Our gait laboratory studies how much of the energy of walking can be stored and handed back to the legs.
We need a passive exoskeleton for both legs, worn by a test subject on an indoor treadmill.

1. Volume is two a year. This is mid-priced research equipment: workshop hours may be spent, tooling may not.
2. The maker is a university metal workshop. It cannot lay up or mould composites, and buys no dies or moulds.
3. The wearer is 1.80 m tall and weighs 73 kg. The frame must adjust from 360 to 460 mm between hip and knee, from 370 to 430 mm between knee and ankle, and by at least 50 mm across the hips.
4. At push-off (hip 9° back, ankle 8° up) each ankle must get at least 35 N m and each hip at least 12 N m. The knee must feel less than 2 N m. No motor or battery.
5. Between trials we must be able to change the hip's share by at least 30% either way, and take the support off completely.
6. Free motion: hip 80° forward, 25° back, 30° to either side and 15° of turn either way; knee 0 to 115°; ankle 20° up and 25° down; foot 10° of roll either way.
7. A stumble may take hip and ankle to the ends of their travel together. Nothing may break.
8. Mass is at most 8 kg without shoes. The rigid frame must end no more than 450 mm above the hip joints.
9. We supply laced leather shoes, size 44, 280 mm long. They may be cut.
10. No strap or cuff may cover the thigh muscles, where we place electrodes. Our optical markers are backed with hook tape, and must attach at pelvis, thigh, shank and foot.
11. Use is dry and indoors. No oil or grease may reach clothes or treadmill.

## Design

**What has to pull, and how hard**

The brief asks for 35 N m at the ankle and 12 N m at the hip at the same moment, with almost nothing at the knee. At push-off the hip is extended and the ankle is bent up. Both movements can stretch the same elastic element, and both joints then want help in the opposite direction.

I could put a spring at each joint. That means two springs and two slack settings a leg, and neither can pass energy from one joint to the other. I take one cord a leg instead. It runs from a lever ahead of the hip, past the knee, to a lever behind the ankle.

The ankle lever sets the force. A 60 mm heel lever would need 35 / 0.06 = 583 N, and the hip, knee and tubes would all carry that. With the cord 161 mm from the ankle axis, 217 N is enough. The hip then needs 12 / 217 = 55 mm. I place the hip pulley 71 mm ahead of the axis. With a cord radius of 12 mm, that leaves a lever of 58 mm at push-off.

**The spring is also the heel lever**

I estimate that hip and ankle draw the cord 39 mm at push-off. At 6.2 N/mm that gives 240 N, so 39 N m at the ankle and 14 N m at the hip. The stumble sizes the spring: with both joints on their stops I estimate 670 N, or 670² / (2 × 6200) = 36 J.

A steel coil at 900 MPa of shear stores about 330 J/kg, so it needs 0.11 kg of wire, and still a rigid lever to pull on. A glass-fibre leaf weighs 77 g and is spring and lever in one. It is 16 mm wide and tapers from 11.5 to 4.5 mm, so that the stress stays fairly even. At 110 mm from its cross pin it has 240 × 120 × 6 / (16 × 7²) = 220 MPa, and I estimate 240 MPa at the worst section. The workshop cannot make it, so a composite spring maker supplies it to drawing.

The leaf's tail is a wedge, thicker at its end, so it cannot draw out from under its pad. The holder slides on the foot frame's diagonal, from 8 mm behind its normal place to 35 mm ahead of it.

The diagonal is 14 mm deep. At 10 mm I estimate 450 MPa at 670 N. With the hip pulley right forward a stumble can reach 750 N, which makes 450 × 750 / 670 = 504 MPa, and the metal yields at 503. At 14 mm it is 504 × (10 / 14)² = 257 MPa. Ahead of the slot the underside rises again, clear of the rolling shoe rail.

The frame's strut is left solid. Holes of 11 mm would save a few grams, but leave 7 mm of its 18 mm width. With the holder right forward and 280 N in the cord, I estimate 247 MPa beside them, close to a fatigue limit of about 250 for pulsating load. The solid strut has about 247 × 7 / 18 = 96 MPa.

**Getting past the knee**

A guide pulley on a through pin would carry the cord 9.5 mm from the knee axis: 240 × 0.0095 = 2.3 N m, over the limit. So I set the pulley's centre 9.5 mm behind the axis, and the cord crosses the axis itself. At push-off it leaves about 2 mm off the axis, which is 0.5 N m.

The price is that no pin can pass through. Two short steel stubs carry the knee, one in each cheek of the fork. The thigh tube stands 24 mm behind the knee axis and the shank tube 29 mm ahead of it, which leaves the cord its way between them.

A deep squat loads the knee most. Half the wearer's weight gives about 123 N m on a stop 28 mm from the axis, or 4.4 kN, so 2.2 kN on each stub.

**Three axes at the hip**

An ordinary rod end tilts about 15°, and the brief wants 30° sideways. I use three separate hinges whose axes meet at one point level with the hip joint. An upright king pin gives the turn, two short shoulder screws give the sideways swing, and a cross pin gives flexion.

The cord is knotted behind the frame's post, runs forward round a pulley in the frame's nose, and comes back along the sideways axis to the hip pulley. It therefore puts almost no moment on that axis, and none on the king pin, since its knot turns with the frame.

The hip's 14 N m goes into two hinge eyes 56 mm apart, 250 N on each. The hip pulley sits between two cheeks clamped on the lever's slotted rail. It can stand 47 to 111 mm from the axis, which changes the hip lever from about 35 to 93 mm.

All six hinges of each leg are free, so none needs a motor or reducer. They run dry in PTFE-lined flanged bushes, which keeps grease off the wearer. Hardened stop pins, or faces and edges that meet, end each travel.

**Frame and fit**

Thigh and shank are bought hexagonal carbon tubes, 20 mm across flats, sliding in 24 mm aluminium sleeves. Round tubes would rely on clamp friction alone to keep the foot from turning. A slit collar with a hand lever sets each length.

At the pelvis, a formed hoop would need a tool and would fix the width. I use a 45 × 20 mm box beam behind the back and two bent side plates with slots. Each plate slides 15 mm either way. Two hot-bent ABS shells with foam liners hold the pelvis, and webbing and padded straps hold them there.

Below that, the frame holds only the shank, with a padded cuff that tilts in its bow, and the foot. No strap or cuff lies on the thigh. The shoe's sole is slotted for a bonded plate, which is screwed to a rail that rolls in the foot frame.

**Making two a year**

Forks, frames, levers and collars are milled from 7075, so most inside corners carry a cutter radius and each piece is reached from a few sides. Side plates are laser-cut 5052 with one bend. Beam and sleeves are sawn from stock sections, and pins and pulleys are turned. Soft parts are cut flat. Bushes, shoulder screws, clamping levers, buckles, cord and rigging screws are bought.

The cord is 2.5 mm HMPE. It breaks at about 5 kN, or half that at a knot, against 750 N at the worst settings.

**Putting it together**

The pelvis comes first: post, plates, straps, shells, belt, padding, beam and side plates. Bushes are pressed in before their hinges close. The king pin lines up both eyes before their screws are tightened. Each leg is then built downwards, and the cord goes in last, knotted with its rigging screw at mid-travel. For service, the loop patch is peeled off the knee's outer side, each knee stub's keeper washer comes off, and a screw in the stub's thread pulls it out.

**Check against the brief**

- **Volume, tooling and cost:** two a year needs no dies or moulds in the workshop, only a simple bending form for the shells. The leaf's maker must still be asked whether it can be made without a mould. Not costed: workshop hours and bought parts have to be priced to show that it stays mid-priced.
- **Fit:** met. Hip to knee is 347 to 473 mm (360 to 460 asked), knee to ankle 367 to 433 mm (370 to 430), and the hips adjust by 60 mm (50). A new leg length needs a new knot.
- **Support:** 39 N m at the ankle (at least 35), 14 N m at the hip (at least 12) and 0.5 N m at the knee (under 2), with no motor or battery: met by calculation; the cord force is to be tested.
- **Tuning:** met, at about −40% and +61% of hip lever for the same cord force, where 30% either way is needed. The rigging screw lets out 34 mm, which still leaves about 30 N at push-off. Taking out the shackle pin removes the support completely.
- **Motion:** met. Hip 90° forward (80° asked), 30° back (25°), 45° sideways (30°) and 20° of turn (15°); knee −5 to 130° (0 to 115°); ankle 25° up (20°) and 30° down (25°); roll 15° (10°).
- **Stumble:** not met yet. At the worst settings I estimate 710 MPa in a leaf good for 1000, about 8.2 kN in the holder's rear screw against a proof load of 9.4, and 257 MPa in the foot frame's diagonal against a yield of 503. The hip lever's rail and the sideways stop, described below, are still too weak. Once they are put right, the stumble is to be tested with nobody in the frame.
- **Mass and height:** 7.0 kg against a limit of 8, to be confirmed on the scales. The rigid frame ends 375 mm above the hip axes, or 391 mm with the pelvis tilted 17°, and 450 mm is allowed: met. The soft shoulder straps go higher.
- **Shoes, bare thighs, markers, dry running:** met. Loop patches sit on side plates, forks, tubes and shoe rails.

The slim frame has weak spots, and I can't accept them. The hip lever's rail yields at roughly 30 to 36 N m against the extension stop, which lies beyond a wearer's usual reach, though a stumble could get there. The flexion stop bends the same rail, so it may end a swing but must not be leaned on. The sideways stop bears about 45 N m, less than a 100 N push at the shoe. Rail and sideways stop must be made strong enough for a stumble and for a wearer who leans on them; those loads have yet to be worked out, and followed up into the side plates, which a sideways push twists. Near 90° of hip flexion the slack cord touches the lever's nose, whose underside must be relieved there. The pulleys have no finger guards. They need them wherever a finger can reach the cord as it runs in. It must still be checked that the hip pulley's guard clears the frame's lower bar with the leg 30° out to the side.

The model that follows still has the weak rail and sideways stop, its lever's nose is not relieved, and its pulleys are bare. Nobody should walk in it until all four are put right and the stumble test is passed, so each of these holds up its release.

design.py (build123d, millimetres) builds the pieces and their assembly, and ends with product, the parts list, where each made piece names the folder of its shop programs. Part 1 of 4:

FILE: design.py
"""XPED2: a passive exoskeleton for both legs. Six free hinges a leg, and one cord that runs from a lever at the hip, through the knee axis, to a leaf spring on the foot."""
import functools
import math
from types import SimpleNamespace

from build123d import *

# Each link's x points forward, y to the wearer's left, z up. side is -1 on the right and 1 on the left.

# ---------------------------------------------------------------- skeleton and stride
SIDES = RIGHT, LEFT = -1, 1
X, Y, Z = Vector(1, 0, 0), Vector(0, 1, 0), Vector(0, 0, 1)
FRONT, BACK = X, -X
HIP_HEIGHT, HIP_Y = 919, 250
PELVIS_PITCH = 17
LEVER_RISE = 13                                  # ab/adduction axis against the square to the rotation axis
THIGH, THIGH_TUBE_X, KNEE_X = 428, -39, -15
SHANK, SHANK_TUBE_X, ANKLE_X = 398, 29, -6
RAIL_DROP = 84                                   # ankle axis to pronation axis
AXES = ("rotation", "adduction", "hip", "knee", "ankle", "pronation")
STRIDE = {RIGHT: (9.5, 7.5, -7, 15.5, 6, 0), LEFT: (-6, -3.5, 27.5, 13, -13.5, -0.5)}
LIMITS = dict(zip(AXES, [(-20, 20), (-45, 45), (-30, 90), (-5, 130), (-30, 25), (-15, 15)]))  # stops
TOE_BEND = {RIGHT: 13, LEFT: 0}
CLEAR = {3: 3.4, 4: 4.5, 5: 5.5, 6: 6.6}         # clearance holes
PITCH = {3: 0.5, 4: 0.7, 5: 0.8, 6: 1.0}
LEAD_IN, SMALL_CORNER, CORNER, WIDE_CORNER = 0.4, 1.7, 2.5, 3.3    # chamfer of bores; milled inside corners
GLUE_PLAY, SLEEVE_PLAY, END_PLAY, STACK_PLAY = 0.2, 0.2, 0.1, 0.1
PRESS = 0.02                                     # dowels are m6, which adds 0.01

# ---------------------------------------------------------------- hinges
FORK_W, CHEEK_R, TONGUE_W = 32, 12.5, 18
PIN_D, PIN_L, STUB_L, PULLER = 8, 31, 14, 4      # the pins of hip and ankle, the knee's stubs and their thread
JOURNAL_D, PIN_SEAT, PIN_HEAD, PIN_SINK = 7.98, (8.03, 5.4), 10.4, 1.4  # the seat under the countersunk head is pressed into a cheek
STOP_D, STOP_L, STOP_R, STOP_PLAY, STOP_LUG = 5, 30, 15, 0.6, 16.5  # stop pin and its arc notch
BUSH_D, BUSH_L, BUSH_FLANGE, BUSH_T, BUSH_PRESS, BUSH_PLAY = 10, 7.5, 15, 1, 0.04, 0.04  # ISO 3547 flanged bush in an H7 bore
HINGE_BUSH_L = 5.5                               # the short one, for the tongues
BUSH_LEAD = 1                                    # the radius under its flange, and the chamfer of each seat
FORK_GAP = TONGUE_W + 2 * (BUSH_T + END_PLAY)
LUG_T, SHOULDER_L, SHOULDER_THREAD = 6, 8, 11           # ISO 7379 shoulder screw 8, M6
PULLEY_W, PULLEY_GAP = 6.4, 7
PULLEY_BORE, PULLEY_BUSH_L, SPACER_D = 8, 6, 5.98  # ISO 3547 bush 6 x 8 x 6 on a steel spacer
HIP_PULLEY, GUIDE_PULLEY = (28, 12), (22, 9.5)   # outside diameter, radius of the cord's centre
CORD_D, GROOVE_R, GROOVE_FLANK, AXLE_D = 2.5, 1.5, 30, 4
TICK_PITCH, TICK_W, TICK_DEPTH, TICK_LENGTHS = 5, 1.2, 0.2, (4, 2.5)

# ---------------------------------------------------------------- pelvis
BEAM_W, BEAM_H, BEAM_WALL, BEAM_L, BEAM_FRONT, BEAM_Z = 20, 45, 2.5, 470, -111, 144
BEAM_BOLTS_Y, POST_BOLTS_Z, ACCESS_D = (153, 195), (133, 155), 11
WIDTH_TRAVEL = 30                                # of each side plate along the beam: the hips stand 470 to 530 apart
PLATE_T, PLATE_BEND, PLATE_K, PLATE_FLANGE, PLATE_FRONT = 4.76, 7, 0.43, 108, -7
PLATE_REAR_Z, PLATE_FRONT_Z = (104, 187), (75, 163)
BACK_POST_W, BACK_POST_T, BACK_POST_Z = 30, 12, (120, 375)
SHEET_T = 3.04
BACK_PLATE_W, BACK_PLATE_Z, BACK_PLATE_BOLTS_Z = 210, (130, 285), (180, 268)
YOKE_W, YOKE_Z, YOKE_BOLTS_Z, YOKE_STRAP = 130, (330, 375), (342, 363), (42, 358)
SHELL_T, LINER_T, LINER_RIM, SHELL_FLARE = 4, 10, 5, 8
BACK_PAD_Z, HEAD_ROOM = (255, 377), 13           # the foam over yoke and back plate, and its holes round screw heads
SHELL_START = (20, 160)                          # y and z of the inner edge at the outline's zero line
SHELL_PLAN = [73, (75, 90), 52, (85, 55), 60]    # straights, and bends as (radius, angle)
SHELL_OUTLINE = [(0, -45, 12), (140, -62, 55), (153, -199, 42), (250, -197, 45), (278, -74, 40), (372, -70, 28), (378, 19, 42), (215, 32, 200), (105, 72, 150), (0, 78, 12)]
SHELL_WINDOWS = [(174, -134, 28), (224, -130, 36)]
SHELL_BOLTS, BELT_BOLT = [(22, -12), (22, 55), (62, 50)], (341, -29)  # the shell's last screw holds the shoulder webbing too
WEB_T, BELT_W, BELT_END, BELT_TAIL = 1.5, 38, 15, 52
BUCKLE_L, BUCKLE_H, BUCKLE_T, BUCKLE_BAR, BUCKLE_WINDOW = 56, 48, 10, (20, 6), 6
BAR_T, LAP_GAP, LAP_STEP = 3, 0.1, (3, 30)       # the bars that webbing turns round; radius and angle of its step down to a sewn lap
LOCK_L, LOCK_T, LOCK_BAR, LOCK_LIP, LOCK_TAB_BAR, LOCK_TAB_LAP = 30, 8.5, 7, 5, -12.5, 40
PAD_T, PAD_W, PAD_LINE = 4, 50, [240, (320, 55)]  # the shoulder pad, and its middle line from its screw
LOCK_TAB_RUN, LOCK_REACH = 495, 33               # where the tab is sewn along that line, and how much further the lock lies
PAD_SWIVEL = {RIGHT: 16, LEFT: 12}
PAD_FOLDS = {RIGHT: [(40, 9, 100, 11), (135, 1, 80, -80), (255, 2, 40, -72), (325, 6, 120, -9), (400, 49, 80, -30)],
             LEFT: [(35, -5, 100, 27), (140, 14, 80, -67), (250, 0, 50, -70), (330, 4, 120, -20), (405, 14, 80, -29)]}
WEB_W, WEB_TAIL, WEB_LEAD, WEB_SWEEP, WEB_END = 25, 30, 42, 50, 12
WEB_FLANK, WEB_BENDS = 172, {RIGHT: (30, 65), LEFT: (55, 65)}  # how far from the spine the webbing passes under the arm, and its radii before and behind

# ---------------------------------------------------------------- hip
FRAME_W, FRAME_BAR = 22, 11
POST_REAR, POST_FRONT, POST_Z, POST_WAIST = -6.5, 16.5, (80, 170), (15, 25)
POST_SHOULDER_Z = (90, 99)
EYE_Z, EYE_H, EYE_R, EYE_BOLT_X, EYE_LEG, EYE_BACK = (98, 154), 16, 7, -20, 10, -28
EYE_POCKET_DEPTH = 20.2
CORD_HOLES_Z, CORD_HOLES_Y, CORD_HOLE_D = (45, 54, 63), 3.5, 3
REAR_LUG_X, FRONT_LUG_X, REAR_LUG_R, FRONT_LUG_R, NOSE_Z = 19, 150, 12.5, 8, 30
BAR_Z, BAR_SLOT_X, BAR_SLOT_TOP = 11, (40, 143.5), 26
NOSE_PULLEY, NOSE_BOSS = (126, 18), (8, 27, 7)   # the boss's half length, peak and radius
LEVER_TOP, LEVER_T, LEVER_HEAD, LEVER_END_T = -11, 6, 9, SHOULDER_THREAD
LEVER_SLOT_X, LEVER_TICKS = (31, 127), (25, 24)  # first tick, count
RUN_OUT_X, RUN_OUT_W = 22, 4                     # the slot runs on narrower, so that the cord leaves it free with the slider right back
LEVER_RELIEF = 1.5                               # lets the rear lug meet the flat
LEVER_OVERRUN = 5                                # the stop pin's notch runs on so far past the flexion stop
SLIDER_X, SLIDER_L, SLIDER_CHEEK, SLIDER_PLAY, SLIDER_Z, SLIDER_AXLE_Z = 71, 12, 4, 0.2, (-22, -2.5), -7.5
SLIDER_SCREW_Y, SLIDER_SCREW_L = 6.7, 6          # a clamp screw under each rail

# ---------------------------------------------------------------- thigh and shank
TUBE_AF, TUBE_R, TUBE_WALL, TUBE_L = 20, 3.5, 1.5, 280
SLEEVE_AF, SLEEVE_R, THIGH_SLEEVE, SHANK_SLEEVE, SLIT_W, SLIT_L = 24, 2, 187, 127, 1.6, 30
OVERLAP, SPIGOT_BORE, SPIGOT_LEAD = 28, 14, 0.8  # bonded length of sockets and spigots
HEAD_REAR, HEAD_SLOT, HEAD_HOLLOW = -53, -22, 42.5
COLLAR_R, COLLAR_H, COLLAR_STEP, COLLAR_PLAY, COLLAR_SLIT, EAR_W, EAR_X, STUD_X, COLLAR_TURN = 17, 12, 7, 0.2, 3.6, 16, 26, 20.5, 30
COLLAR_GRIP_PLAY = 0.1                           # of its jaws on the tube, before the lever closes them
COLLAR_LEVER, CUFF_LEVER, HUB_D, HUB_L, HANDLE_RISE = (16, 50), (10, 35), 13, 21, 15  # each lever's stud and handle
SOCKET_W, SOCKET_CHAMFER = 28, 7
TONGUE_Z, TONGUE_BOTTOM, TONGUE_SLOT_Z = (19, 54), -11, 14
TONGUE_RAMP = (26, 55)                           # top and angle of the ramp that the cord runs out on at the slot's rear
KNEE_W, KNEE_FRONT, KNEE_CHAMFER, KNEE_SLOT = 36, 46, 8, 19
KNEE_LEDGE_Z, KNEE_NOSE, KNEE_NOSE_ROOM = -5, (14, 24), 2  # the ledge in the fork, and from where to where the tongue's nose is flat
STUB_HEAD, STUB_HEAD_PLAY, STUB_SEAT, STUB_PRESS = (18, 1), 0.6, 15, 0.04  # the seat is s6 in an H7 bore
KEEPER_AT, KEEPER_D, KEEPER_T = (12.5, 3), 12, 1.5  # the black washer under the knee's screw
ANKLE_TOP, ANKLE_SLOT, ANKLE_REAR_FACET, ANKLE_ARM = 74, 43, 46, 42  # the last is the cheeks' angle
TAPE_W, TAPE_T, SHANK_BAND_END = 24, 1.5, 5.5
PLATE_PATCH_AT, PLATE_PATCH_H, PLATE_PATCH_SLOPE, TAPE_SEAM = (-94, 185), 81, 0.28, 0.6
BAND_HALF = SLEEVE_AF / 2 + TAPE_T

# ---------------------------------------------------------------- cuff
CUFF_Y, CUFF_Z = 76, -102
CUFF_TILT = {RIGHT: 0, LEFT: 9}
ROD_D, ROD_Y, ROD_REAR, ROD_X, ROD_BEND, ROD_CHAMFER = 12, 21.5, -70, 81, 24, 0.8
CLAMP_L, CLAMP_H, CLAMP_RING_H, CLAMP_Y, CLAMP_SLIT, CLAMP_BOLT = 28, 16, 10, (-37, -14.5), 1.2, (8, -32.5)
BLOCK_X, BLOCK_W, BLOCK_H, BLOCK_BOLT_Z, BLOCK_THREAD = (-13, 17), 22, 32, 11.5, 7.5
CUFF_BUSH_D, CUFF_BUSH_FLANGE, CUFF_BUSH_T = 18, 20, 1.5
BOW_T, BOW_H, BOW_HALF, BOW_FLAT, BOW_END, CUFF_PIVOT_X = 1.9, 42, 56, 24, -20, -9
CUFF_T, CUFF_H, CUFF_FLAT, CUFF_X = 3, 74, 16, (-19, 55)  # the soft band; its ends and its front, from the pivot
CUFF_NUT_HEAD, CUFF_NUT_BARREL, CUFF_PIVOT_D, CUFF_WASHER_T = (12, 0.8), (5, 9.5), 6, 1  # each sleeve nut lies loosely in the bow's eye, so that the band tilts and cocks with the shin
STRAP_W, STRAP_Z, STRAP_FLAT, STRAP_LAP = 32, 20, 38, 80  # the last is an angle
TAB_FRONT, LOOP_WIRE, LOOP_SPAN = 9, 3, 11
CUFF_TAPE_W, CUFF_TAPE_T, CUFF_TAPE_AT = 19, 0.4, {RIGHT: 46, LEFT: 58}

# ---------------------------------------------------------------- foot
DIAGONAL_SLOPE, DIAGONAL_V, DIAGONAL_TICKS = 27, (-2, 12), (20, 26)
DIAGONAL_NOSE = (140, 2)                         # from where its underside rises, and how high at the front lug: clear of the rolling rail
DIAGONAL_TICK_MARGIN = 1                         # the ticks stop short of the top edge, which every stride stretches
FOOT_REAR, FOOT_FRONT, FOOT_BOTTOM = -31, 150, -97     # inner faces of the lugs; underside of the strap
STRUT_KNEE, STRUT_T = -68, 8
RAIL_W, RAIL_BOLTS_X, RAIL_SLOTS = 16, (13, 108), ((10, 26), (97, 111))
SOLE_BLOCK_X, SOLE_BOSS, SOLE_NECK, SOLE_TONGUE, SOLE_WINDOW = (4, 117), (20, 7), 14, (80, -23, -17), (50, 64, 28)
SOLE_FILLET = 2.3                                # at both ends of the neck
HOLDER_U, HOLDER_TRAVEL = 68, (-8, 35)           # the cross pin's place on the diagonal
HOLDER_X, HOLDER_W, HOLDER_WALL, HOLDER_FLOOR, HOLDER_EAR = (-7, 42), 22, 20.5, 18, 5.5
HOLDER_BOLTS = (2, 13)                           # a hexagon key reaches both over the shoe rail, at every setting
HOLDER_KEY_X, HOLDER_KEY_W, HOLDER_KEY_DEPTH = (19, 24), 5.4, 2  # the key that runs in the diagonal's slot, and the centres of its ends
HOLDER_PIN_D, SIDE_PLAY = 5, 0.2
SPRING_W, SPRING_L = 16, 242
SPRING_TAIL, SPRING_TAIL_T, SPRING_SCREW_X = 42, 12.5, 35  # a wedge that the pad holds, and the screw in its notch
SPRING_TAPER = [(0, 11.5), (40, 9), (110, 7), (185, 4.5)]  # run from the cross pin, and thickness
SPRING_HEAD, SPRING_BLENDS, SPRING_NECK_RISE = (212, 14), (30, 15, 4), 10  # the blends of neck, crest and end; the top's slope at the neck
SPRING_BOW = (830, 13.5)
SPRING_PIVOT, SPRING_FLEX = (-65, 16.5), (-10.5, 28)  # from straight to just past what the stops of hip and ankle allow
SPRING_PAD_T, SPRING_PAD_R = 2.5, 5
TIP_PIN, TIP_PIN_D, TIP_PIN_HOLE, TIP_SLOT, TIP_FLARE = (230, 5.5), 4, 4.1, (16, 5.5), 40
THIMBLE_D, THIMBLE_ROOT, THIMBLE_BORE, THIMBLE_W = 10.5, 7, 5, 5
# Shoe: x, outer and inner edge from the rail's axis, then underside, welt and crown above the ground.
GROUND, SOLE_RISE = -42, 4                       # the ground under the ankle; it rises toward the toe, against the rail
BALL_X, UPPER_WALL, SHOE_MOUTH = (86, 142), 3, (13, 59, 44, 26)
SHOE = [(-50, 52, 66, 2, 38, 88), (-47, 42, 76, 1, 38, 102), (-37, 30, 88, 0, 38, 114), (-14, 25, 95, 0, 37, 125), (15, 23, 97, 0, 36, 132), (45, 23, 98, 0, 34, 135), (75, 22, 102, 0, 31, 119),
        (105, 21, 109, 1, 28, 94), (135, 21, 114, 3, 26, 72), (163, 23, 114, 6, 26, 58), (189, 29, 108, 10, 28, 54), (209, 39, 99, 14, 31, 53), (223, 52, 89, 17, 34, 49), (230, 64, 78, 20, 36, 43)]
QUARTER = [(-64, 20), (6, 20), (14, 64, 22), (100, 50, 80), (168, 50, 4), (174, 100), (56, 170), (-64, 170)]
PADDED_COLLAR = [(-63, 68), (-19, 70, 100), (74, 94, 6), (54, 169), (-63, 169)]
COUNTER_PATCH = [(-63, 44), (-42, 44), (-42, 64), (-63, 64)]
TOE_PATCH, SEAM_T, WELT_SEAM = (176, 198), 1.2, (6, 0.8)  # the last: how far below the sole's top, and how deep
LACE_CLIP = (8, 1.2, 12)                         # the riveted plate that holds each ring: diameter, thickness and slope
INSTEP_GAP, LACE_X, LACE_SPREAD, LACE_RING, LACE_D = (50, 76, 6), range(72, 158, 17), 15, (4, 0.9), 3
ADJUSTER_START, ADJUSTER_CLOSED, ADJUSTER_TRAVEL, ADJUSTER_BODY, SHACKLE_L = 38, 112, 68, 88, 28
ADJUSTER_L = ADJUSTER_CLOSED + ADJUSTER_TRAVEL / 2  # the tendon is knotted with the rigging screw at mid-travel
EYE_D, EYE_BORE, SHACKLE_D, SHACKLE_Y, SHACKLE_EYE = 11, 6, 4, 6, (8.4, 4.4)
STOP_FIT, AXLE_FIT, HOLDER_PIN_FIT = (d - PRESS for d in (STOP_D, AXLE_D, HOLDER_PIN_D))
GAUGE = 1e-6


# ================================================================ geometry helpers
def sin(a):
    return math.sin(math.radians(a))


def cos(a):
    return math.cos(math.radians(a))


def polar(radius, angle):
    return radius * cos(angle), radius * sin(angle)


def leaned(x, z, angle):
    """The point (x, z) of a frame that is pitched nose down by angle."""
    return x * cos(angle) + z * sin(angle), z * cos(angle) - x * sin(angle)


def crossing(a, a_angle, b, b_angle):
    """Where two lines meet, each given by a point and its direction."""
    run = ((b[0] - a[0]) * sin(b_angle) - (b[1] - a[1]) * cos(b_angle)) / sin(b_angle - a_angle)
    return a[0] + run * cos(a_angle), a[1] + run * sin(a_angle)


def at(x, y, z, toward=(0, 0, 1)):
    """A place whose z points that way."""
    return Plane((x, y, z), z_dir=toward).location


def rounded(*corners):
    """A face through corners (x, y), or (x, y, radius) where they are rounded."""
    points, ends, edges = [Vector(*c[:2]) for c in corners], [], []
    for k, corner in enumerate(corners):
        at, radius = points[k], corner[2] if len(corner) > 2 else 0
        back, on = (points[k - 1] - at).normalized(), (points[(k + 1) % len(points)] - at).normalized()
        half = back.get_angle(on) / 2
        run = radius * cos(half) / sin(half)
        ends.append((at + back * run, at + (back + on).normalized() * (radius / sin(half) - radius) if radius else None, at + on * run))
    for (start, middle, end), (following, _, _) in zip(ends, ends[1:] + ends[:1]):
        if middle is not None:
            edges.append(Edge.make_three_point_arc(start, middle, end))
        if (following - end).length > GAUGE:
            edges.append(Edge.make_line(end, following))
    face = Face(Wire(edges))
    return face if face.normal_at().Z > 0 else -face


def hexagon(flats, radius, turn=30):
    """A hexagon with rounded corners; as it stands its flats face fore and aft."""
    return rounded(*[(*polar(flats / 2 / cos(30), turn + 60 * k), radius) for k in range(6)])


def stop_notch(radius, start, end):
    """The room that a stop pin sweeps: it runs clear of the floor, and meets both ends."""
    short = math.degrees((STOP_PLAY - STACK_PLAY) / 2 / radius)
    with BuildSketch() as notch:
        SlotArc(Edge.make_circle(radius, start_angle=start + short, end_angle=end - short), STOP_D + STOP_PLAY)
    return notch.sketch


def hole(at, along, d, depth, lead=0.0):
    """Drills the piece that is being built, with a lead-in chamfer if one is given."""
    mouth = Plane(at, z_dir=along)
    add(Solid.make_cylinder(d / 2, depth, mouth), mode=Mode.SUBTRACT)
    if lead:
        add(Solid.make_cone(d / 2 + lead, d / 2, lead, mouth), mode=Mode.SUBTRACT)


def cross_hole(x, z, d, width, lead=0.0):
    """A hole right through along y, chamfered at both mouths."""
    for side in SIDES:
        hole((x, side * width / 2, z), (0, -side, 0), d, width / 2, lead)


def tapped(at, along, d, depth):
    """A blind thread, with its pilot hole three pitches deeper."""
    hole(at, along, d, depth)
    hole(at, along, d - PITCH[d], depth + 3 * PITCH[d])


def ticks(first, count, edge, margin=0):
    """The ticks of a scale, every other one longer: they run out through the edge, or begin a margin below it."""
    with BuildSketch() as scale:
        for k in range(count):
            length = TICK_LENGTHS[k % 2]
            middle, overall = (edge - margin - length / 2, length) if margin else (edge, 2 * length)
            with Locations((first + k * TICK_PITCH, middle)):
                SlotOverall(overall, TICK_W, rotation=90)
    return scale.sketch


def turned(*profile):
    """A solid of revolution about z through (radius, z)."""
    return Solid.revolve(Plane.XZ * rounded(*profile), 360, Axis.Z)


def stations(moves, stretch=0.0):
    """Walks a bent strip from the origin along +x: start in the flat, length, place and move of each straight and bend."""
    run, place = 0, Location()
    for move in moves:
        if isinstance(move, tuple):
            radius, angle = move
            length, centre = (radius + stretch) * math.radians(abs(angle)), math.copysign(radius, angle)
            step = Pos(0, centre) * Rot(0, 0, angle) * Pos(0, -centre)
        else:
            length, step = move, Pos(move, 0)
        yield run, length, place, move
        run, place = run + length, place * step


def developed(moves, stretch=0.0):
    return sum(length for _, length, _, _ in stations(moves, stretch))


def on_strip(moves, run, across=0.0, off=0.0):
    """The place of a point of the flat, on one of the strip's straights."""
    start, _, place, _ = [s for s in stations(moves) if s[0] <= run + GAUGE and not isinstance(s[3], tuple)][-1]
    return place * Pos(run - start, off, across)


def on_line(moves, run):
    """The place so far along a path, on a straight or in a bend."""
    start, length, place, move = [s for s in stations(moves) if s[0] <= run][-1]
    if not isinstance(move, tuple):
        return place * Pos(run - start, 0)
    centre = math.copysign(*move)
    return place * Pos(0, centre) * Rot(0, 0, move[1] * (run - start) / length) * Pos(0, -centre)


def handed(moves, way):
    return [(m[0], way * m[1]) if isinstance(m, tuple) else m for m in moves]


def parallel(moves, inward):
    """The same path, so much further inside its bends."""
    return [(m[0] - inward, m[1]) if isinstance(m, tuple) else m for m in moves]


def bent(flat, moves, thickness, stretch=0.0):
    """The flat (x along the strip, y across it), bent along moves. The strip's middle starts at the origin; across it is z."""
    pieces, box = [], flat.bounding_box()
    for start, length, place, move in stations(moves, stretch):
        window = Face.make_rect(length, box.size.Y + 2, Plane((start + length / 2, box.center().Y, 0)))
        for face in ShapeList(flat.intersect(window) or []).faces():
            if not isinstance(move, tuple):
                pieces.append(place * Solid.extrude(Pos(-start, thickness / 2) * Plane.XZ.location * face, (0, -thickness, 0)))
                continue
            radius, angle = move
            way, middle = math.copysign(1, angle), Pos(0, math.copysign(radius, angle)) * Rot(0, 0, angle / 2)
            wall = Face.make_rect(box.size.Y + 2, thickness, Plane((0, 0, box.center().Y), (0, 0, 1), (1, 0, 0)))
            span = face.bounding_box()
            if abs(face.area - length * span.size.Y) < 1e-3:
                wall = Face.make_rect(span.size.Y, thickness, Plane((0, 0, span.center().Y), (0, 0, 1), (1, 0, 0)))
                pieces.append(place * Solid.revolve(wall, abs(angle), Axis((0, way * radius, 0), (0, 0, way))))
                continue

            def ray(p, reach):
                return Vector(reach * math.tan((p.X - start - length / 2) / (radius + stretch)), -way * reach, p.Y)

            def wedge(wire):
                reaches = ((radius - thickness) * cos(angle / 2), radius + thickness)
                return middle * Solid.make_loft([Wire([Edge.make_spline([ray(e @ (k / 12), r) for k in range(13)], parameters=list(range(13))) for e in wire.order_edges()]) for r in reaches], ruled=True)

            ring = Solid.revolve(wall.rotate(Axis((0, way * radius, 0), (0, 0, way)), -2), abs(angle) + 4, Axis((0, way * radius, 0), (0, 0, way)))
            piece = ring & wedge(face.outer_wire())
            for inner in face.inner_wires():
                piece -= wedge(inner)
            pieces += [place * solid for solid in piece.solids()]
    return pieces[0].fuse(*pieces[1:], tol=1e-3).solid()


def strip(moves, width):
    """The flat of a plain strap."""
    return rounded((0, -width / 2), (developed(moves), -width / 2), (developed(moves), width / 2), (0, width / 2))


def ribbon(line, width, end_radius, bend_radius):
    """The flat of a strap whose middle follows the points of line."""
    ways = [math.degrees(math.atan2(b[1] - a[1], b[0] - a[0])) for a, b in zip(line, line[1:])]
    edges = [[], []]
    for (x, y), before, after in zip(line, ways[:1] + ways, ways + ways[-1:]):
        for edge, way in zip(edges, (-90, 90)):
            dx, dy = polar(width / 2 / cos((after - before) / 2), (before + after) / 2 + way)
            edge.append((x + dx, y + dy, end_radius if (x, y) in (line[0], line[-1]) else bend_radius))
    return rounded(*edges[0], *edges[1][::-1])


def formed(flat, moves, thickness, stretch=0.0):
    solid = bent(flat, moves, thickness, stretch)
    with BuildPart() as piece:
        add(solid)
    return piece.part


def stretch_end(stretch):
    """A soft strap folds askew, so it goes in stretches: each has a place in the flat, a place in the piece, and its moves. Gives both places at its end."""
    flat, place, moves = stretch
    return flat * Pos(developed(moves), 0), place * on_strip(moves, developed(moves)) * Plane.XZ.location


def lying(stretch, spot):
    """Where a place of the flat lies in the piece, on the straight that ends this stretch."""
    flat, place = stretch_end(stretch)
    return place * flat.inverse() * spot * Plane.XZ.location.inverse()


def folded(stretch, spot, radius, angle):
    """The next stretch: a fold that starts at a place of the flat, and rolls along its x."""
    return spot, lying(stretch, spot), [(radius, angle), 0]


def folded_onto(stretch, plane, radius):
    """The next stretch: the fold that lays the strap in a plane, whose normal points into the bend."""
    flat, place = stretch_end(stretch)
    seen = Plane(place.inverse() * plane.location)
    angle = seen.z_dir.get_angle(-Z)
    start = -seen.origin.dot(seen.z_dir) / sin(angle) - radius * math.tan(math.radians(angle / 2))
    return folded(stretch, flat * Rot(0, 0, heading((seen.z_dir.X, seen.z_dir.Y), (0, 0))) * Pos(start, 0), radius, angle)


def draped(flat, stretches, thickness):
    solids, reach = [], flat.bounding_box().diagonal
    for spot, place, moves in stretches[::-1]:
        beyond = spot * rounded((0, -reach), (reach, -reach), (reach, reach), (0, reach))
        solids.append(place * bent(spot.inverse() * (flat & beyond).face(), [*moves[:-1], reach], thickness))
        flat -= beyond
    with BuildPart() as strap:
        add(solids[0].fuse(*solids[1:], tol=1e-3))
    return strap.part


# ================================================================ pelvis
BACK_X = BEAM_FRONT + BACK_POST_T + SHEET_T      # front face of the back plate
STRAPS_X = BACK_X - SHEET_T                      # the shoulder straps are screwed on from behind
PLATE_Y = BEAM_L / 2
PLATE_PATH = [PLATE_FLANGE - PLATE_BEND - PLATE_T, (PLATE_BEND + PLATE_T / 2, 90), PLATE_FRONT - BEAM_FRONT - PLATE_BEND - PLATE_T]
PLATE_STRETCH = (PLATE_K - 0.5) * PLATE_T
LINER_PLAN = parallel(SHELL_PLAN, (SHELL_T + LINER_T) / 2)


def shell_place(side):
    return Pos(BACK_X + SHELL_T / 2, side * SHELL_START[0], SHELL_START[1]) * Rot(side * SHELL_FLARE, 0, 0) * Rot(0, 0, side * 90)


def on_shell(side, run, across, inward):
    return shell_place(side) * on_strip(handed(SHELL_PLAN, -side), run, across, -side * inward)


def behind_shell(side, bolt, off=0):
    """The place on one of a shell's screws that lies so far behind the back plate; z points back."""
    _, y, z = on_shell(side, *bolt, 0).position
    return at(STRAPS_X - off, y, z, BACK)


def make_beam():
    with BuildPart() as beam:
        with BuildSketch(Plane.XZ):
            Rectangle(BEAM_W, BEAM_H)
            Rectangle(BEAM_W - 2 * BEAM_WALL, BEAM_H - 2 * BEAM_WALL, mode=Mode.SUBTRACT)
        extrude(amount=BEAM_L / 2, both=True)
        chamfer(beam.faces().filter_by(Plane.XZ).edges(), LEAD_IN)
        for y, z in beam_bolts():
            hole((BEAM_W / 2, y, z), (-1, 0, 0), CLEAR[6], BEAM_WALL, LEAD_IN)
            hole((-BEAM_W / 2, y, z), (1, 0, 0), ACCESS_D, BEAM_WALL, LEAD_IN)  # for the screw and its key
    return beam.part


def beam_bolts():
    return [(side * y, 0) for side in SIDES for y in BEAM_BOLTS_Y] + [(0, z - BEAM_Z) for z in POST_BOLTS_Z]


def side_plate_flat():
    length = developed(PLATE_PATH, PLATE_STRETCH)
    knee = length - PLATE_PATH[2] + 4
    with BuildSketch() as flat:
        add(rounded((0, PLATE_REAR_Z[0] + 12, 6), (PLATE_PATH[0] - 20, PLATE_REAR_Z[0], 20), (knee, PLATE_REAR_Z[0], 20), (length, PLATE_FRONT_Z[0], 2), (length, PLATE_FRONT_Z[1], 2),
                    (knee, PLATE_REAR_Z[1], 20), (PLATE_PATH[0] - 20, PLATE_REAR_Z[1], 20), (0, PLATE_REAR_Z[1] - 19, 6)))
        with Locations(*[(y - PLATE_Y + PLATE_FLANGE, BEAM_Z) for y in BEAM_BOLTS_Y]):
            SlotCenterToCenter(WIDTH_TRAVEL, CLEAR[6], mode=Mode.SUBTRACT)  # sets the hip width
        with Locations(*[(length - PLATE_FRONT + EYE_BOLT_X, z) for z in EYE_Z]):
            Circle(CLEAR[6] / 2, mode=Mode.SUBTRACT)
    return flat.face()


def make_side_plate(side):
    return formed(side_plate_flat(), handed(PLATE_PATH, -side), PLATE_T, PLATE_STRETCH)


def make_back_post():
    with BuildPart() as post:
        with BuildSketch(Plane.XY.offset(BACK_POST_Z[0])):
            Rectangle(BACK_POST_T, BACK_POST_W)
        extrude(amount=BACK_POST_Z[1] - BACK_POST_Z[0])
        for z in POST_BOLTS_Z + BACK_PLATE_BOLTS_Z + YOKE_BOLTS_Z:
            hole((BACK_POST_T / 2, 0, z), (-1, 0, 0), 6, BACK_POST_T)
    return post.part


def make_back_plate():
    half, (low, high) = BACK_PLATE_W / 2, BACK_PLATE_Z
    with BuildPart() as plate:
        with BuildSketch():
            add(rounded((-60, low, 15), (60, low, 15), (half, low + 50, 30), (half, high, 15), (-half, high, 15), (-half, low + 50, 30)))
            with Locations(*[(0, z) for z in BACK_PLATE_BOLTS_Z]):
                Circle(CLEAR[6] / 2, mode=Mode.SUBTRACT)
            with Locations(*[tuple(behind_shell(side, bolt).position)[1:] for side in SIDES for bolt in SHELL_BOLTS]):
                Circle(CLEAR[5] / 2, mode=Mode.SUBTRACT)
        extrude(amount=SHEET_T)
    return plate.part


def make_yoke():
    half, (low, high) = YOKE_W / 2, YOKE_Z
    with BuildPart() as yoke:
        with BuildSketch():
            add(rounded((-20, low, 10), (20, low, 10), (half, low + 12, 8), (half, high, 8), (-half, high, 8), (-half, low + 12, 8)))
            with Locations(*[(0, z) for z in YOKE_BOLTS_Z]):
                Circle(CLEAR[6] / 2, mode=Mode.SUBTRACT)
            with Locations(*[(side * YOKE_STRAP[0], YOKE_STRAP[1]) for side in SIDES]):
                Circle(CLEAR[5] / 2, mode=Mode.SUBTRACT)
        extrude(amount=SHEET_T)
    return yoke.part


def make_back_pad():
    """Keeps yoke, back plate and their screw heads off the wearer's back."""
    (low, high), wide, narrow = BACK_PAD_Z, BACK_PLATE_W / 2, YOKE_W / 2 + 2
    with BuildPart() as pad:
        with BuildSketch():
            add(rounded((-wide, low, 8), (wide, low, 8), (wide, BACK_PLATE_Z[1] + 2, 15), (narrow, YOKE_Z[0], 30), (narrow, high, 10), (-narrow, high, 10), (-narrow, YOKE_Z[0], 30), (-wide, BACK_PLATE_Z[1] + 2, 15)))
            with Locations(*[(0, z) for z in (BACK_PLATE_BOLTS_Z[1], *YOKE_BOLTS_Z)], *[(side * YOKE_STRAP[0], YOKE_STRAP[1]) for side in SIDES]):
                Circle(HEAD_ROOM / 2, mode=Mode.SUBTRACT)
        extrude(amount=LINER_T)
    return pad.part


def shell_flat():
    with BuildSketch() as flat:
        add(rounded(*SHELL_OUTLINE))
        for run, across, d in SHELL_WINDOWS:
            with Locations((run, across)):
                Circle(d / 2, mode=Mode.SUBTRACT)
        with Locations(*SHELL_BOLTS):
            Circle(CLEAR[5] / 2, mode=Mode.SUBTRACT)
        with Locations(BELT_BOLT):
            Circle(CLEAR[4] / 2, mode=Mode.SUBTRACT)
    return flat.face()


def make_shell(side):
    return formed(shell_flat(), handed(SHELL_PLAN, -side), SHELL_T)


def liner_flat():
    def lined(run):
        (start, length, _, _), (begin, span, _, _) = [pair for pair in zip(stations(SHELL_PLAN), stations(LINER_PLAN)) if pair[0][0] <= run][-1]
        return begin + (run - start) * span / length + LINER_RIM

    with BuildSketch() as flat:
        add(rounded(*[(lined(run), across, radius - 2) for run, across, radius in SHELL_OUTLINE]))
        offset(amount=LINER_RIM)
        with Locations(*[(lined(run), across) for run, across in (*SHELL_BOLTS, BELT_BOLT)]):
            Circle(HEAD_ROOM / 2, mode=Mode.SUBTRACT)
    return flat.face()


def liner_path(side):
    return handed([LINER_PLAN[0] + LINER_RIM, *LINER_PLAN[1:]], -side)


def make_liner(side):
    return formed(liner_flat(), liner_path(side), LINER_T)


def belt_place(side):
    return on_shell(side, BELT_BOLT[0] - BELT_END, BELT_BOLT[1], -(SHELL_T + WEB_T) / 2)


FOLD_R, LAP_DROP = (BAR_T + WEB_T) / 2, BAR_T - LAP_GAP
LAP_RAMP = (LAP_DROP - 2 * LAP_STEP[0] * (1 - cos(LAP_STEP[1]))) / sin(LAP_STEP[1])
LAP_MOVES = [(LAP_STEP[0], -LAP_STEP[1]), LAP_RAMP, LAP_STEP]  # behind a bar, the turned-back layer steps down on the first
LAP_RUN = 2 * LAP_STEP[0] * sin(LAP_STEP[1]) + LAP_RAMP * cos(LAP_STEP[1])
BELT_PATH = [46, (50, 90 - SHELL_PLAN[3][1]), 4]
BELT_ACROSS = (developed(BELT_PATH) - BELT_END) * math.tan(math.radians(SHELL_FLARE))  # the belt runs level across the flared shells
BELT_FRONT = belt_place(RIGHT) * on_strip(BELT_PATH, developed(BELT_PATH), BELT_ACROSS)
BELT_IN = -BELT_FRONT.position.Y - BUCKLE_BAR[0] + (BUCKLE_BAR[1] - BAR_T) / 2


def belt_stretches(side):
    """Both halves turn back round a bar of the buckle: the left one's tail hangs forward, the right one is box-stitched to itself over 70 mm.
    Bends round the waist lie square to the shell, the fold square to the webbing."""
    _, (radius, angle), lead = BELT_PATH
    if side == LEFT:
        further = [(BELT_ACROSS, [BELT_IN, (FOLD_R, -180), 22, (8, 10), BELT_TAIL])]
    else:
        further = [(BELT_ACROSS, [BELT_IN, (FOLD_R, -180), BUCKLE_BAR[1], *LAP_MOVES, BELT_IN - BUCKLE_BAR[1] - LAP_RUN]), (0, [lead, (radius + WEB_T + LAP_GAP, -angle), lead])]
    stretches = [(Location(), Location(), handed(BELT_PATH, -side))]
    for across, moves in further:
        flat, place, before = stretches[-1]
        stretches.append((flat * Pos(developed(before), across) * Rot(0, 0, SHELL_FLARE), place * on_strip(before, developed(before), across) * Rot(0, -SHELL_FLARE, 0), handed(moves, -side)))
    return stretches


def belt_flat(side):
    _, (level, _, _), *_ = stretches = belt_stretches(side)
    length = sum(developed(moves) for _, _, moves in stretches[1:])
    tail = [(length - BELT_TAIL + 12, 0), (length - 16, -30)] if side == LEFT else [(length, 0)]  # the tail's droop is cut in
    with BuildSketch() as flat:
        add(level * ribbon([((4 - developed(BELT_PATH)) / cos(SHELL_FLARE), 0), *tail], BELT_W, 2, 12))
        with Locations((BELT_END, 0)):
            Circle(CLEAR[4] / 2, mode=Mode.SUBTRACT)
    return flat.face()


def make_belt(side):
    return draped(belt_flat(side), belt_stretches(side), WEB_T)


def make_buckle():
    """Side-release buckle for 38 mm webbing, closed, with a bar in each half."""
    (bar, bar_w), slot = BUCKLE_BAR, BELT_W + 2
    with BuildPart() as buckle:
        with BuildSketch(Plane.YZ):
            RectangleRounded(BUCKLE_L, BUCKLE_H, 6)
            with Locations((0, BUCKLE_H / 2 + 3), (0, -BUCKLE_H / 2 - 3)):
                Circle(7, mode=Mode.SUBTRACT)
        extrude(amount=BUCKLE_T / 2, both=True)
        fillet(buckle.faces().sort_by(Axis.X)[-1].edges(), 1.5)
        with BuildSketch() as ways:
            for side in SIDES:
                with Locations((0, side * (bar - (bar_w + BUCKLE_WINDOW) / 2))):
                    Rectangle(BUCKLE_T, BUCKLE_WINDOW)
                with Locations((0, side * BUCKLE_L / 2)):
                    Rectangle(BAR_T + 2 * WEB_T, BUCKLE_L - 2 * bar + bar_w)
                with Locations((0, side * bar)):
                    SlotOverall(bar_w, BAR_T, rotation=90, mode=Mode.SUBTRACT)
        extrude(ways.sketch, amount=slot / 2, both=True, mode=Mode.SUBTRACT)
        with Locations((BUCKLE_T / 2, 0, 0)):
            Box(2, 1, BUCKLE_H, mode=Mode.SUBTRACT)
    return buckle.part


def pad_place(side):
    """The pad's screw: x runs up the strap, y away from the wearer."""
    return Plane((STRAPS_X - PAD_T / 2, side * YOKE_STRAP[0], YOKE_STRAP[1]), Z, -Y).location * Rot(0, side * PAD_SWIVEL[side], 0)


def pad_stretches(side):
    stretches = [(Pos(-PAD_W / 2, 0), Pos(-PAD_W / 2, 0), [PAD_W])]
    for run, skew, radius, angle in PAD_FOLDS[side]:
        stretches.append(folded(stretches[-1], on_line(handed(PAD_LINE, -side), run) * Rot(0, 0, -side * skew), radius, angle))
    return stretches


def pad_flat(side):
    """A padded shoulder strap, cut to a curve so that it runs down the chest and turns under the arm."""
    straight, (radius, angle) = handed(PAD_LINE, -side)
    with BuildSketch() as flat:
        with BuildLine() as middle:
            Line((0, 0), (straight, 0))
            JernArc((straight, 0), X, radius, angle)
        SlotArc(middle.wire(), PAD_W)
        Circle(CLEAR[5] / 2, mode=Mode.SUBTRACT)
    return flat.face()


def make_shoulder_pad(side):
    return draped(pad_flat(side), pad_stretches(side), PAD_T)


def lock_place(side):
    """The middle of the webbing under the ladder lock: x runs on along the pad, y away from the wearer."""
    return pad_place(side) * lying(pad_stretches(side)[-1], on_line(handed(PAD_LINE, -side), LOCK_TAB_RUN)) * Pos(LOCK_REACH, (PAD_T + WEB_T) / 2, 0)


LOCK_TAB_PATH = [LOCK_TAB_LAP + LAP_RUN + BAR_T, (FOLD_R, -180), BAR_T, *LAP_MOVES, LOCK_TAB_LAP]
WEB_MOVES = [WEB_TAIL, (FOLD_R, -180), LOCK_BAR]


def web_place(side):
    """The end of the webbing's tail."""
    return lock_place(side) * Pos(WEB_TAIL - (LOCK_BAR - BAR_T) / 2, 2 * FOLD_R, 0) * Rot(0, 180, 0)


def web_stretches(side):
    """Its tail turns back round the ladder lock's bar; from there it runs under the arm, and round to the back plate."""
    stretches = [(Location(), Location(), WEB_MOVES)]
    for plane, radius in zip((at(0, side * WEB_FLANK, 0, -side * Y), at(STRAPS_X - WEB_T / 2, 0, 0, X)), WEB_BENDS[side]):
        stretches.append(folded_onto(stretches[-1], Plane(web_place(side).inverse() * plane), radius))
    return stretches


def web_flat(side):
    flat, place = stretch_end(web_stretches(side)[-1])
    bolt = (flat * (web_place(side) * place).inverse() * behind_shell(side, SHELL_BOLTS[-1], WEB_T / 2)).position
    turn, screw = (developed(WEB_MOVES[:2]) + WEB_LEAD, 0), (bolt.X, bolt.Y)
    with BuildSketch() as webbing:
        with BuildLine():
            FilletPolyline((0, 0), turn, Vector(screw) + Vector(polar(WEB_END, heading(turn, screw))), radius=WEB_SWEEP)  # its sweep is cut in
        trace(line_width=WEB_W)
        with Locations(screw):
            Circle(CLEAR[5] / 2, mode=Mode.SUBTRACT)
    return webbing.face()


def make_shoulder_web(side):
    return draped(web_flat(side), web_stretches(side), WEB_T)


def make_lock_tab():
    """Folded round the ladder lock's end bar; both legs are box-stitched along the shoulder pad."""
    return formed(strip(LOCK_TAB_PATH, WEB_W), LOCK_TAB_PATH, WEB_T)


def make_ladder_lock():
    """Ladder lock for 25 mm webbing; it lies on z = 0. The tab leaves it toward -x; strap and tail leave it toward +x, under its lip."""
    with BuildPart() as lock:
        with BuildSketch():
            RectangleRounded(LOCK_L, WEB_W + 8, 3)
        extrude(amount=LOCK_T)
        Box(LOCK_L, WEB_W + 1, 2 * WEB_T + BAR_T, align=(Align.CENTER, Align.CENTER, Align.MIN), mode=Mode.SUBTRACT)
        with Locations((-LOCK_LIP, 0, 0)):
            Box(LOCK_L, WEB_W + 1, LOCK_T, align=(Align.CENTER, Align.CENTER, Align.MIN), mode=Mode.SUBTRACT)
        with BuildSketch(Plane.XZ):
            with Locations((0, WEB_T + BAR_T / 2)):
                SlotOverall(LOCK_BAR, BAR_T)
            with Locations((LOCK_TAB_BAR, WEB_T + BAR_T / 2)):
                Circle(BAR_T / 2)
        extrude(amount=WEB_W / 2 + 1, both=True)
    return lock.part


# ================================================================ hip
EYE_STOP = EYE_R * (cos(LIMITS["rotation"][1]) + sin(LIMITS["rotation"][1]))      # the pocket's front wall, which the eye's nose meets
LUG_POINT = LEVER_TOP / cos(LIMITS["adduction"][1])  # where the rear lug's two flats cross; they meet the lever's solid root
EYE_SEAT = HIP_Y - PLATE_Y + PLATE_T
EYE_POCKET_H = EYE_H + 2 * (BUSH_T + END_PLAY)
LEVER_X = (REAR_LUG_X - BUSH_T - END_PLAY, FRONT_LUG_X + LUG_T + BUSH_T + END_PLAY)
SPACER_L = PULLEY_GAP - STACK_PLAY
SLIDER_Y = (SPACER_L / 2, (TONGUE_W + SLIDER_PLAY) / 2 + SLIDER_CHEEK)


def on_post(x, z):
    return leaned(x, z, LEVER_RISE)

def make_hinge_eye():
    """Reaches round the side plate into the post; y points to the wearer. The plate's front edge lines up both eyes."""
    back = EYE_SEAT + EYE_LEG
    with BuildPart() as eye:
        with BuildSketch(Plane.XY.offset(-EYE_H / 2)):
            add(rounded((-EYE_R, -EYE_R, EYE_R), (EYE_R, -EYE_R), (EYE_R, EYE_R), (2.5, 16, 4), (2.5, back, 3), (EYE_BACK, back, 2), (EYE_BACK, EYE_SEAT), (PLATE_FRONT, EYE_SEAT)))
            with Locations((PLATE_FRONT - CORNER, EYE_SEAT)):
                Circle(CORNER, mode=Mode.SUBTRACT)
        extrude(amount=EYE_H)
        for way in (-1, 1):
            hole((0, 0, way * EYE_H / 2), (0, 0, -way), BUSH_D, EYE_H / 2, BUSH_LEAD)
        hole((EYE_BOLT_X, EYE_SEAT, 0), (0, 1, 0), 6, EYE_LEG)
    return eye.part


def eye_pockets():
    """The post's two pockets, open to the rear; their corners are relieved for the eyes' square edges."""
    inset = WIDE_CORNER * cos(45) - 0.1
    with BuildSketch() as pockets:
        for z in EYE_Z:
            with Locations(Rot(0, 0, -LEVER_RISE) * Pos(EYE_STOP, z)):
                Rectangle(30, EYE_POCKET_H, align=(Align.MAX, Align.CENTER))
                with Locations(*[(-inset, way * (EYE_POCKET_H / 2 - inset)) for way in (-1, 1)]):
                    Circle(WIDE_CORNER)
    return pockets.sketch


def make_hip_frame(side):
    """Post, lower bar and diagonal in one piece. x is the ab/adduction axis."""
    upright, nose, crown = 90 - LEVER_RISE, (FRONT_LUG_X + LUG_T, NOSE_Z), on_post(POST_FRONT, POST_Z[1])
    slope = math.degrees(math.atan2(crown[1] - nose[1], crown[0] - nose[0]))
    under, bar_top = (nose[0] - FRAME_BAR / sin(slope), nose[1]), (0, BAR_Z + FRAME_BAR)
    boss = [(NOSE_PULLEY[0] - NOSE_BOSS[0], bar_top[1], WIDE_CORNER), (NOSE_PULLEY[0], *NOSE_BOSS[1:]), (NOSE_PULLEY[0] + NOSE_BOSS[0], bar_top[1], WIDE_CORNER)]
    axis = Vector(sin(LEVER_RISE), 0, cos(LEVER_RISE))
    with BuildPart() as frame:
        with BuildSketch(Plane.XZ):
            add(rounded((REAR_LUG_X, LUG_POINT), (REAR_LUG_X + LUG_T, LUG_POINT), (REAR_LUG_X + LUG_T, BAR_Z, WIDE_CORNER), (FRONT_LUG_X, BAR_Z, WIDE_CORNER), (FRONT_LUG_X, -FRONT_LUG_R),
                        (nose[0], -FRONT_LUG_R), (*nose, 4), crown, (*on_post(POST_REAR, POST_Z[1]), 1), (*on_post(POST_REAR, POST_Z[0]), 0.5), (*on_post(POST_WAIST[0], POST_Z[0]), WIDE_CORNER),
                        crossing(on_post(POST_WAIST[0], 0), upright, (REAR_LUG_X, 0), 90)))
            add(rounded((*crossing(on_post(POST_WAIST[1], 0), upright, bar_top, 0), WIDE_CORNER), *boss, (*crossing(under, slope, bar_top, 0), WIDE_CORNER), (*crossing(under, slope, crown, upright), WIDE_CORNER),
                        (*on_post(POST_FRONT, POST_SHOULDER_Z[1]), WIDE_CORNER), on_post(POST_WAIST[1], POST_SHOULDER_Z[0])), mode=Mode.SUBTRACT)
        extrude(amount=FRAME_W / 2, both=True)
        fillet(frame.edges().filter_by(Axis.X).group_by(Axis.X)[-1], FRONT_LUG_R)
        with BuildSketch(Plane.YZ.offset(REAR_LUG_X)):
            Rectangle(FRAME_W, -LUG_POINT, align=(Align.CENTER, Align.MAX))
            add(rounded((-FRAME_W, LUG_POINT + FRAME_W), (0, LUG_POINT, REAR_LUG_R), (FRAME_W, LUG_POINT + FRAME_W)), mode=Mode.SUBTRACT)
        extrude(amount=LUG_T, mode=Mode.SUBTRACT)
        extrude(Plane.XZ.offset(side * FRAME_W / 2) * eye_pockets(), amount=EYE_POCKET_DEPTH, dir=(0, side, 0), mode=Mode.SUBTRACT)
        with BuildSketch(Plane.XY.offset(BAR_Z)):
            with Locations((sum(BAR_SLOT_X) / 2, 0)):
                SlotOverall(BAR_SLOT_X[1] - BAR_SLOT_X[0], PULLEY_GAP)
        extrude(amount=BAR_SLOT_TOP - BAR_Z, mode=Mode.SUBTRACT)
        hole(axis * POST_Z[1], -axis, PIN_D, POST_Z[1] - POST_Z[0], LEAD_IN)
        hole((REAR_LUG_X, 0, 0), (1, 0, 0), BUSH_D, LUG_T, BUSH_LEAD)
        hole((nose[0], 0, 0), (-1, 0, 0), BUSH_D, LUG_T, BUSH_LEAD)
        hole((NOSE_PULLEY[0], side * FRAME_W / 2, NOSE_PULLEY[1]), (0, -side, 0), AXLE_D + 0.1, FRAME_W / 2)
        hole((NOSE_PULLEY[0], 0, NOSE_PULLEY[1]), (0, -side, 0), AXLE_D, FRAME_W / 2)
        for at in cord_holes():
            hole(at, (cos(LEVER_RISE), 0, -sin(LEVER_RISE)), CORD_HOLE_D, POST_WAIST[1] - POST_WAIST[0], LEAD_IN)
    return frame.part


def cord_holes():
    return [(x, way * CORD_HOLES_Y, z) for x, z in (on_post(POST_WAIST[0], high) for high in CORD_HOLES_Z) for way in (-1, 1)]


def make_hip_lever(side):
    """The thigh's tongue, and the slotted rail that the slider is set on, with its scale facing out.
    In flexion the thigh's sleeve lands on the slider's clamp. The pin stops only extension, beyond a wearer's reach."""
    (rear, front), bottom = LEVER_X, LEVER_TOP - LEVER_T
    start, end = 180 + LIMITS["hip"][0], 180 + LIMITS["hip"][1] + LEVER_OVERRUN
    nose = front + LEVER_END_T
    with BuildPart() as lever:
        with BuildSketch(Plane.XZ):
            add(rounded((1, bottom), (nose, bottom, 1), (nose, LEVER_HEAD, 1), (front, LEVER_HEAD, 1), (front, LEVER_TOP, CORNER), (rear + CORNER - LEVER_RELIEF, LEVER_TOP),
                        (rear, LEVER_TOP + CORNER), (rear, LEVER_HEAD, 1), (*polar(STOP_LUG, start - 35), 4), polar(STOP_LUG, start - 3), *[polar(STOP_R, a) for a in range(start + 20, end, 28)]))
            add(stop_notch(STOP_R, start, end), mode=Mode.SUBTRACT)
            with Locations((rear + CORNER - LEVER_RELIEF, LEVER_TOP + CORNER)):
                Circle(CORNER, mode=Mode.SUBTRACT)
        extrude(amount=TONGUE_W / 2, both=True)
        with BuildSketch(Plane.XY.offset(bottom)):
            with Locations((sum(LEVER_SLOT_X) / 2, 0)):
                SlotOverall(LEVER_SLOT_X[1] - LEVER_SLOT_X[0], PULLEY_GAP)
            with Locations((LEVER_SLOT_X[0], 0)):
                SlotOverall(2 * (LEVER_SLOT_X[0] - RUN_OUT_X), RUN_OUT_W)
        extrude(amount=LEVER_T, mode=Mode.SUBTRACT)
        extrude(Plane.XZ.offset(-side * TONGUE_W / 2) * ticks(*LEVER_TICKS, LEVER_TOP), amount=TICK_DEPTH, dir=(0, -side, 0), mode=Mode.SUBTRACT)
        cross_hole(0, 0, BUSH_D, TONGUE_W, BUSH_LEAD)
        hole((-STOP_R, 0, 0), (1, 0, 0), CLEAR[6], STOP_R + BUSH_D / 2 + 1)  # lets the tap through
        hole((BUSH_D / 2 + 1, 0, 0), (1, 0, 0), 6, rear - BUSH_D / 2 - 1, (CLEAR[6] - 6) / 2)
        hole((front, 0, 0), (1, 0, 0), 6, LEVER_END_T)
    return lever.part


def make_slider(tapped_cheek):
    """One of two cheeks. Each is a C-clamp round its own rail, screwed tight from below. Only the pulley's axle joins them, so the cord swings free between the screws."""
    (near, far), (low, high), half = SLIDER_Y, SLIDER_Z, SLIDER_L / 2
    with BuildPart() as cheek:
        with BuildSketch(Plane.XZ.offset(-far)):
            add(rounded((-half, low, 1), (half, low, 1), (half, high, high - SLIDER_AXLE_Z), (-half, high, high - SLIDER_AXLE_Z)))
        extrude(amount=far - near)
        with Locations((0, 0, LEVER_TOP)):
            Box(SLIDER_L, TONGUE_W + SLIDER_PLAY, LEVER_T + END_PLAY, align=(Align.CENTER, Align.CENTER, Align.MAX), mode=Mode.SUBTRACT)
        hole((0, far, SLIDER_AXLE_Z), -Y, AXLE_D if tapped_cheek else AXLE_D + 0.1, far - near)
        hole((0, SLIDER_SCREW_Y, low), Z, 4, LEVER_TOP - LEVER_T - low)
    return cheek.part


def make_pulley(outside, pitch):
    """The groove flares almost to the pulley's faces, so that a slack cord drops back into it."""
    half, rim, bore = PULLEY_W / 2, outside / 2, PULLEY_BORE / 2
    point = pitch - CORD_D / 2 + GROOVE_R - GROOVE_R / sin(GROOVE_FLANK)
    mouth = (rim - point) * math.tan(math.radians(GROOVE_FLANK))
    with BuildPart() as pulley:
        with BuildSketch(Plane.XZ):
            add(rounded((bore, -half), (rim, -half), (rim, -mouth), (point, 0, GROOVE_R), (rim, mouth), (rim, half), (bore + LEAD_IN, half), (bore, half - LEAD_IN)))
        revolve(axis=Axis.Z)
    return pulley.part


def make_thimble():
    """Keeps the cord loop off the edges of the spring's slot."""
    half, bore, rim, root = THIMBLE_W / 2, THIMBLE_BORE / 2, THIMBLE_D / 2, THIMBLE_ROOT / 2
    with BuildPart() as thimble:
        with BuildSketch(Plane.XZ):
            add(rounded((bore, -half), (rim, -half), (rim, -GROOVE_R), (root, -GROOVE_R, GROOVE_R), (root, GROOVE_R, GROOVE_R), (rim, GROOVE_R), (rim, half), (bore, half)))
        revolve(axis=Axis.Z)
    return thimble.part


def make_ring(outside, bore, length):
    with BuildPart() as ring:
        with BuildSketch():
            Circle(outside / 2)
            Circle(bore / 2, mode=Mode.SUBTRACT)
        extrude(amount=length)
    return ring.part


def make_pulley_spacer():
    """The pulley's bush runs on it; the axle goes through it."""
    return make_ring(SPACER_D, AXLE_D + 0.1, SPACER_L)


# ================================================================ thigh and shank
TONGUE_TUBE_X = THIGH_TUBE_X - KNEE_X
ANKLE_TUBE_X = SHANK_TUBE_X - ANKLE_X
KNEE_PULLEY_X = -GUIDE_PULLEY[1]                 # the cord crosses the knee axis
KNEE_ROOM = KNEE_NOSE[1] + KNEE_NOSE_ROOM


def spigot(x, hollow):
    """Adds the hexagon spigot under a fork, which is bonded into a sleeve; it is drilled out so deep."""
    with BuildPart() as stub:
        with BuildSketch(Plane.XY.offset(-CHEEK_R)):
            with Locations((x, 0)):
                add(hexagon(TUBE_AF, TUBE_R))
        extrude(amount=-OVERLAP)
        chamfer(stub.faces().sort_by(Axis.Z)[0].edges(), SPIGOT_LEAD)
    add(stub.part)
    hole((x, 0, -CHEEK_R - OVERLAP), (0, 0, 1), SPIGOT_BORE, hollow)


def socket(x, top):
    """Cuts the socket that a carbon tube is bonded into."""
    with BuildPart() as room:
        with BuildSketch(Plane.XY.offset(top)):
            with Locations((x, 0)):
                add(hexagon(TUBE_AF + GLUE_PLAY, TUBE_R + GLUE_PLAY / 2))
        extrude(amount=-OVERLAP)
        with BuildSketch(Plane.XY.offset(top)):
            with Locations((x, 0)):
                add(hexagon(TUBE_AF + GLUE_PLAY + 2 * LEAD_IN, TUBE_R + GLUE_PLAY / 2 + LEAD_IN))
        extrude(amount=-LEAD_IN, taper=45)
    add(room.part, mode=Mode.SUBTRACT)


def fork_gap(floor):
    """The gap between a fork's cheeks, seen from above; it is open away from its floor."""
    mouth = -math.copysign(2 * CHEEK_R, floor)
    return rounded((mouth, -FORK_GAP / 2), (floor, -FORK_GAP / 2, WIDE_CORNER), (floor, FORK_GAP / 2, WIDE_CORNER), (mouth, FORK_GAP / 2))
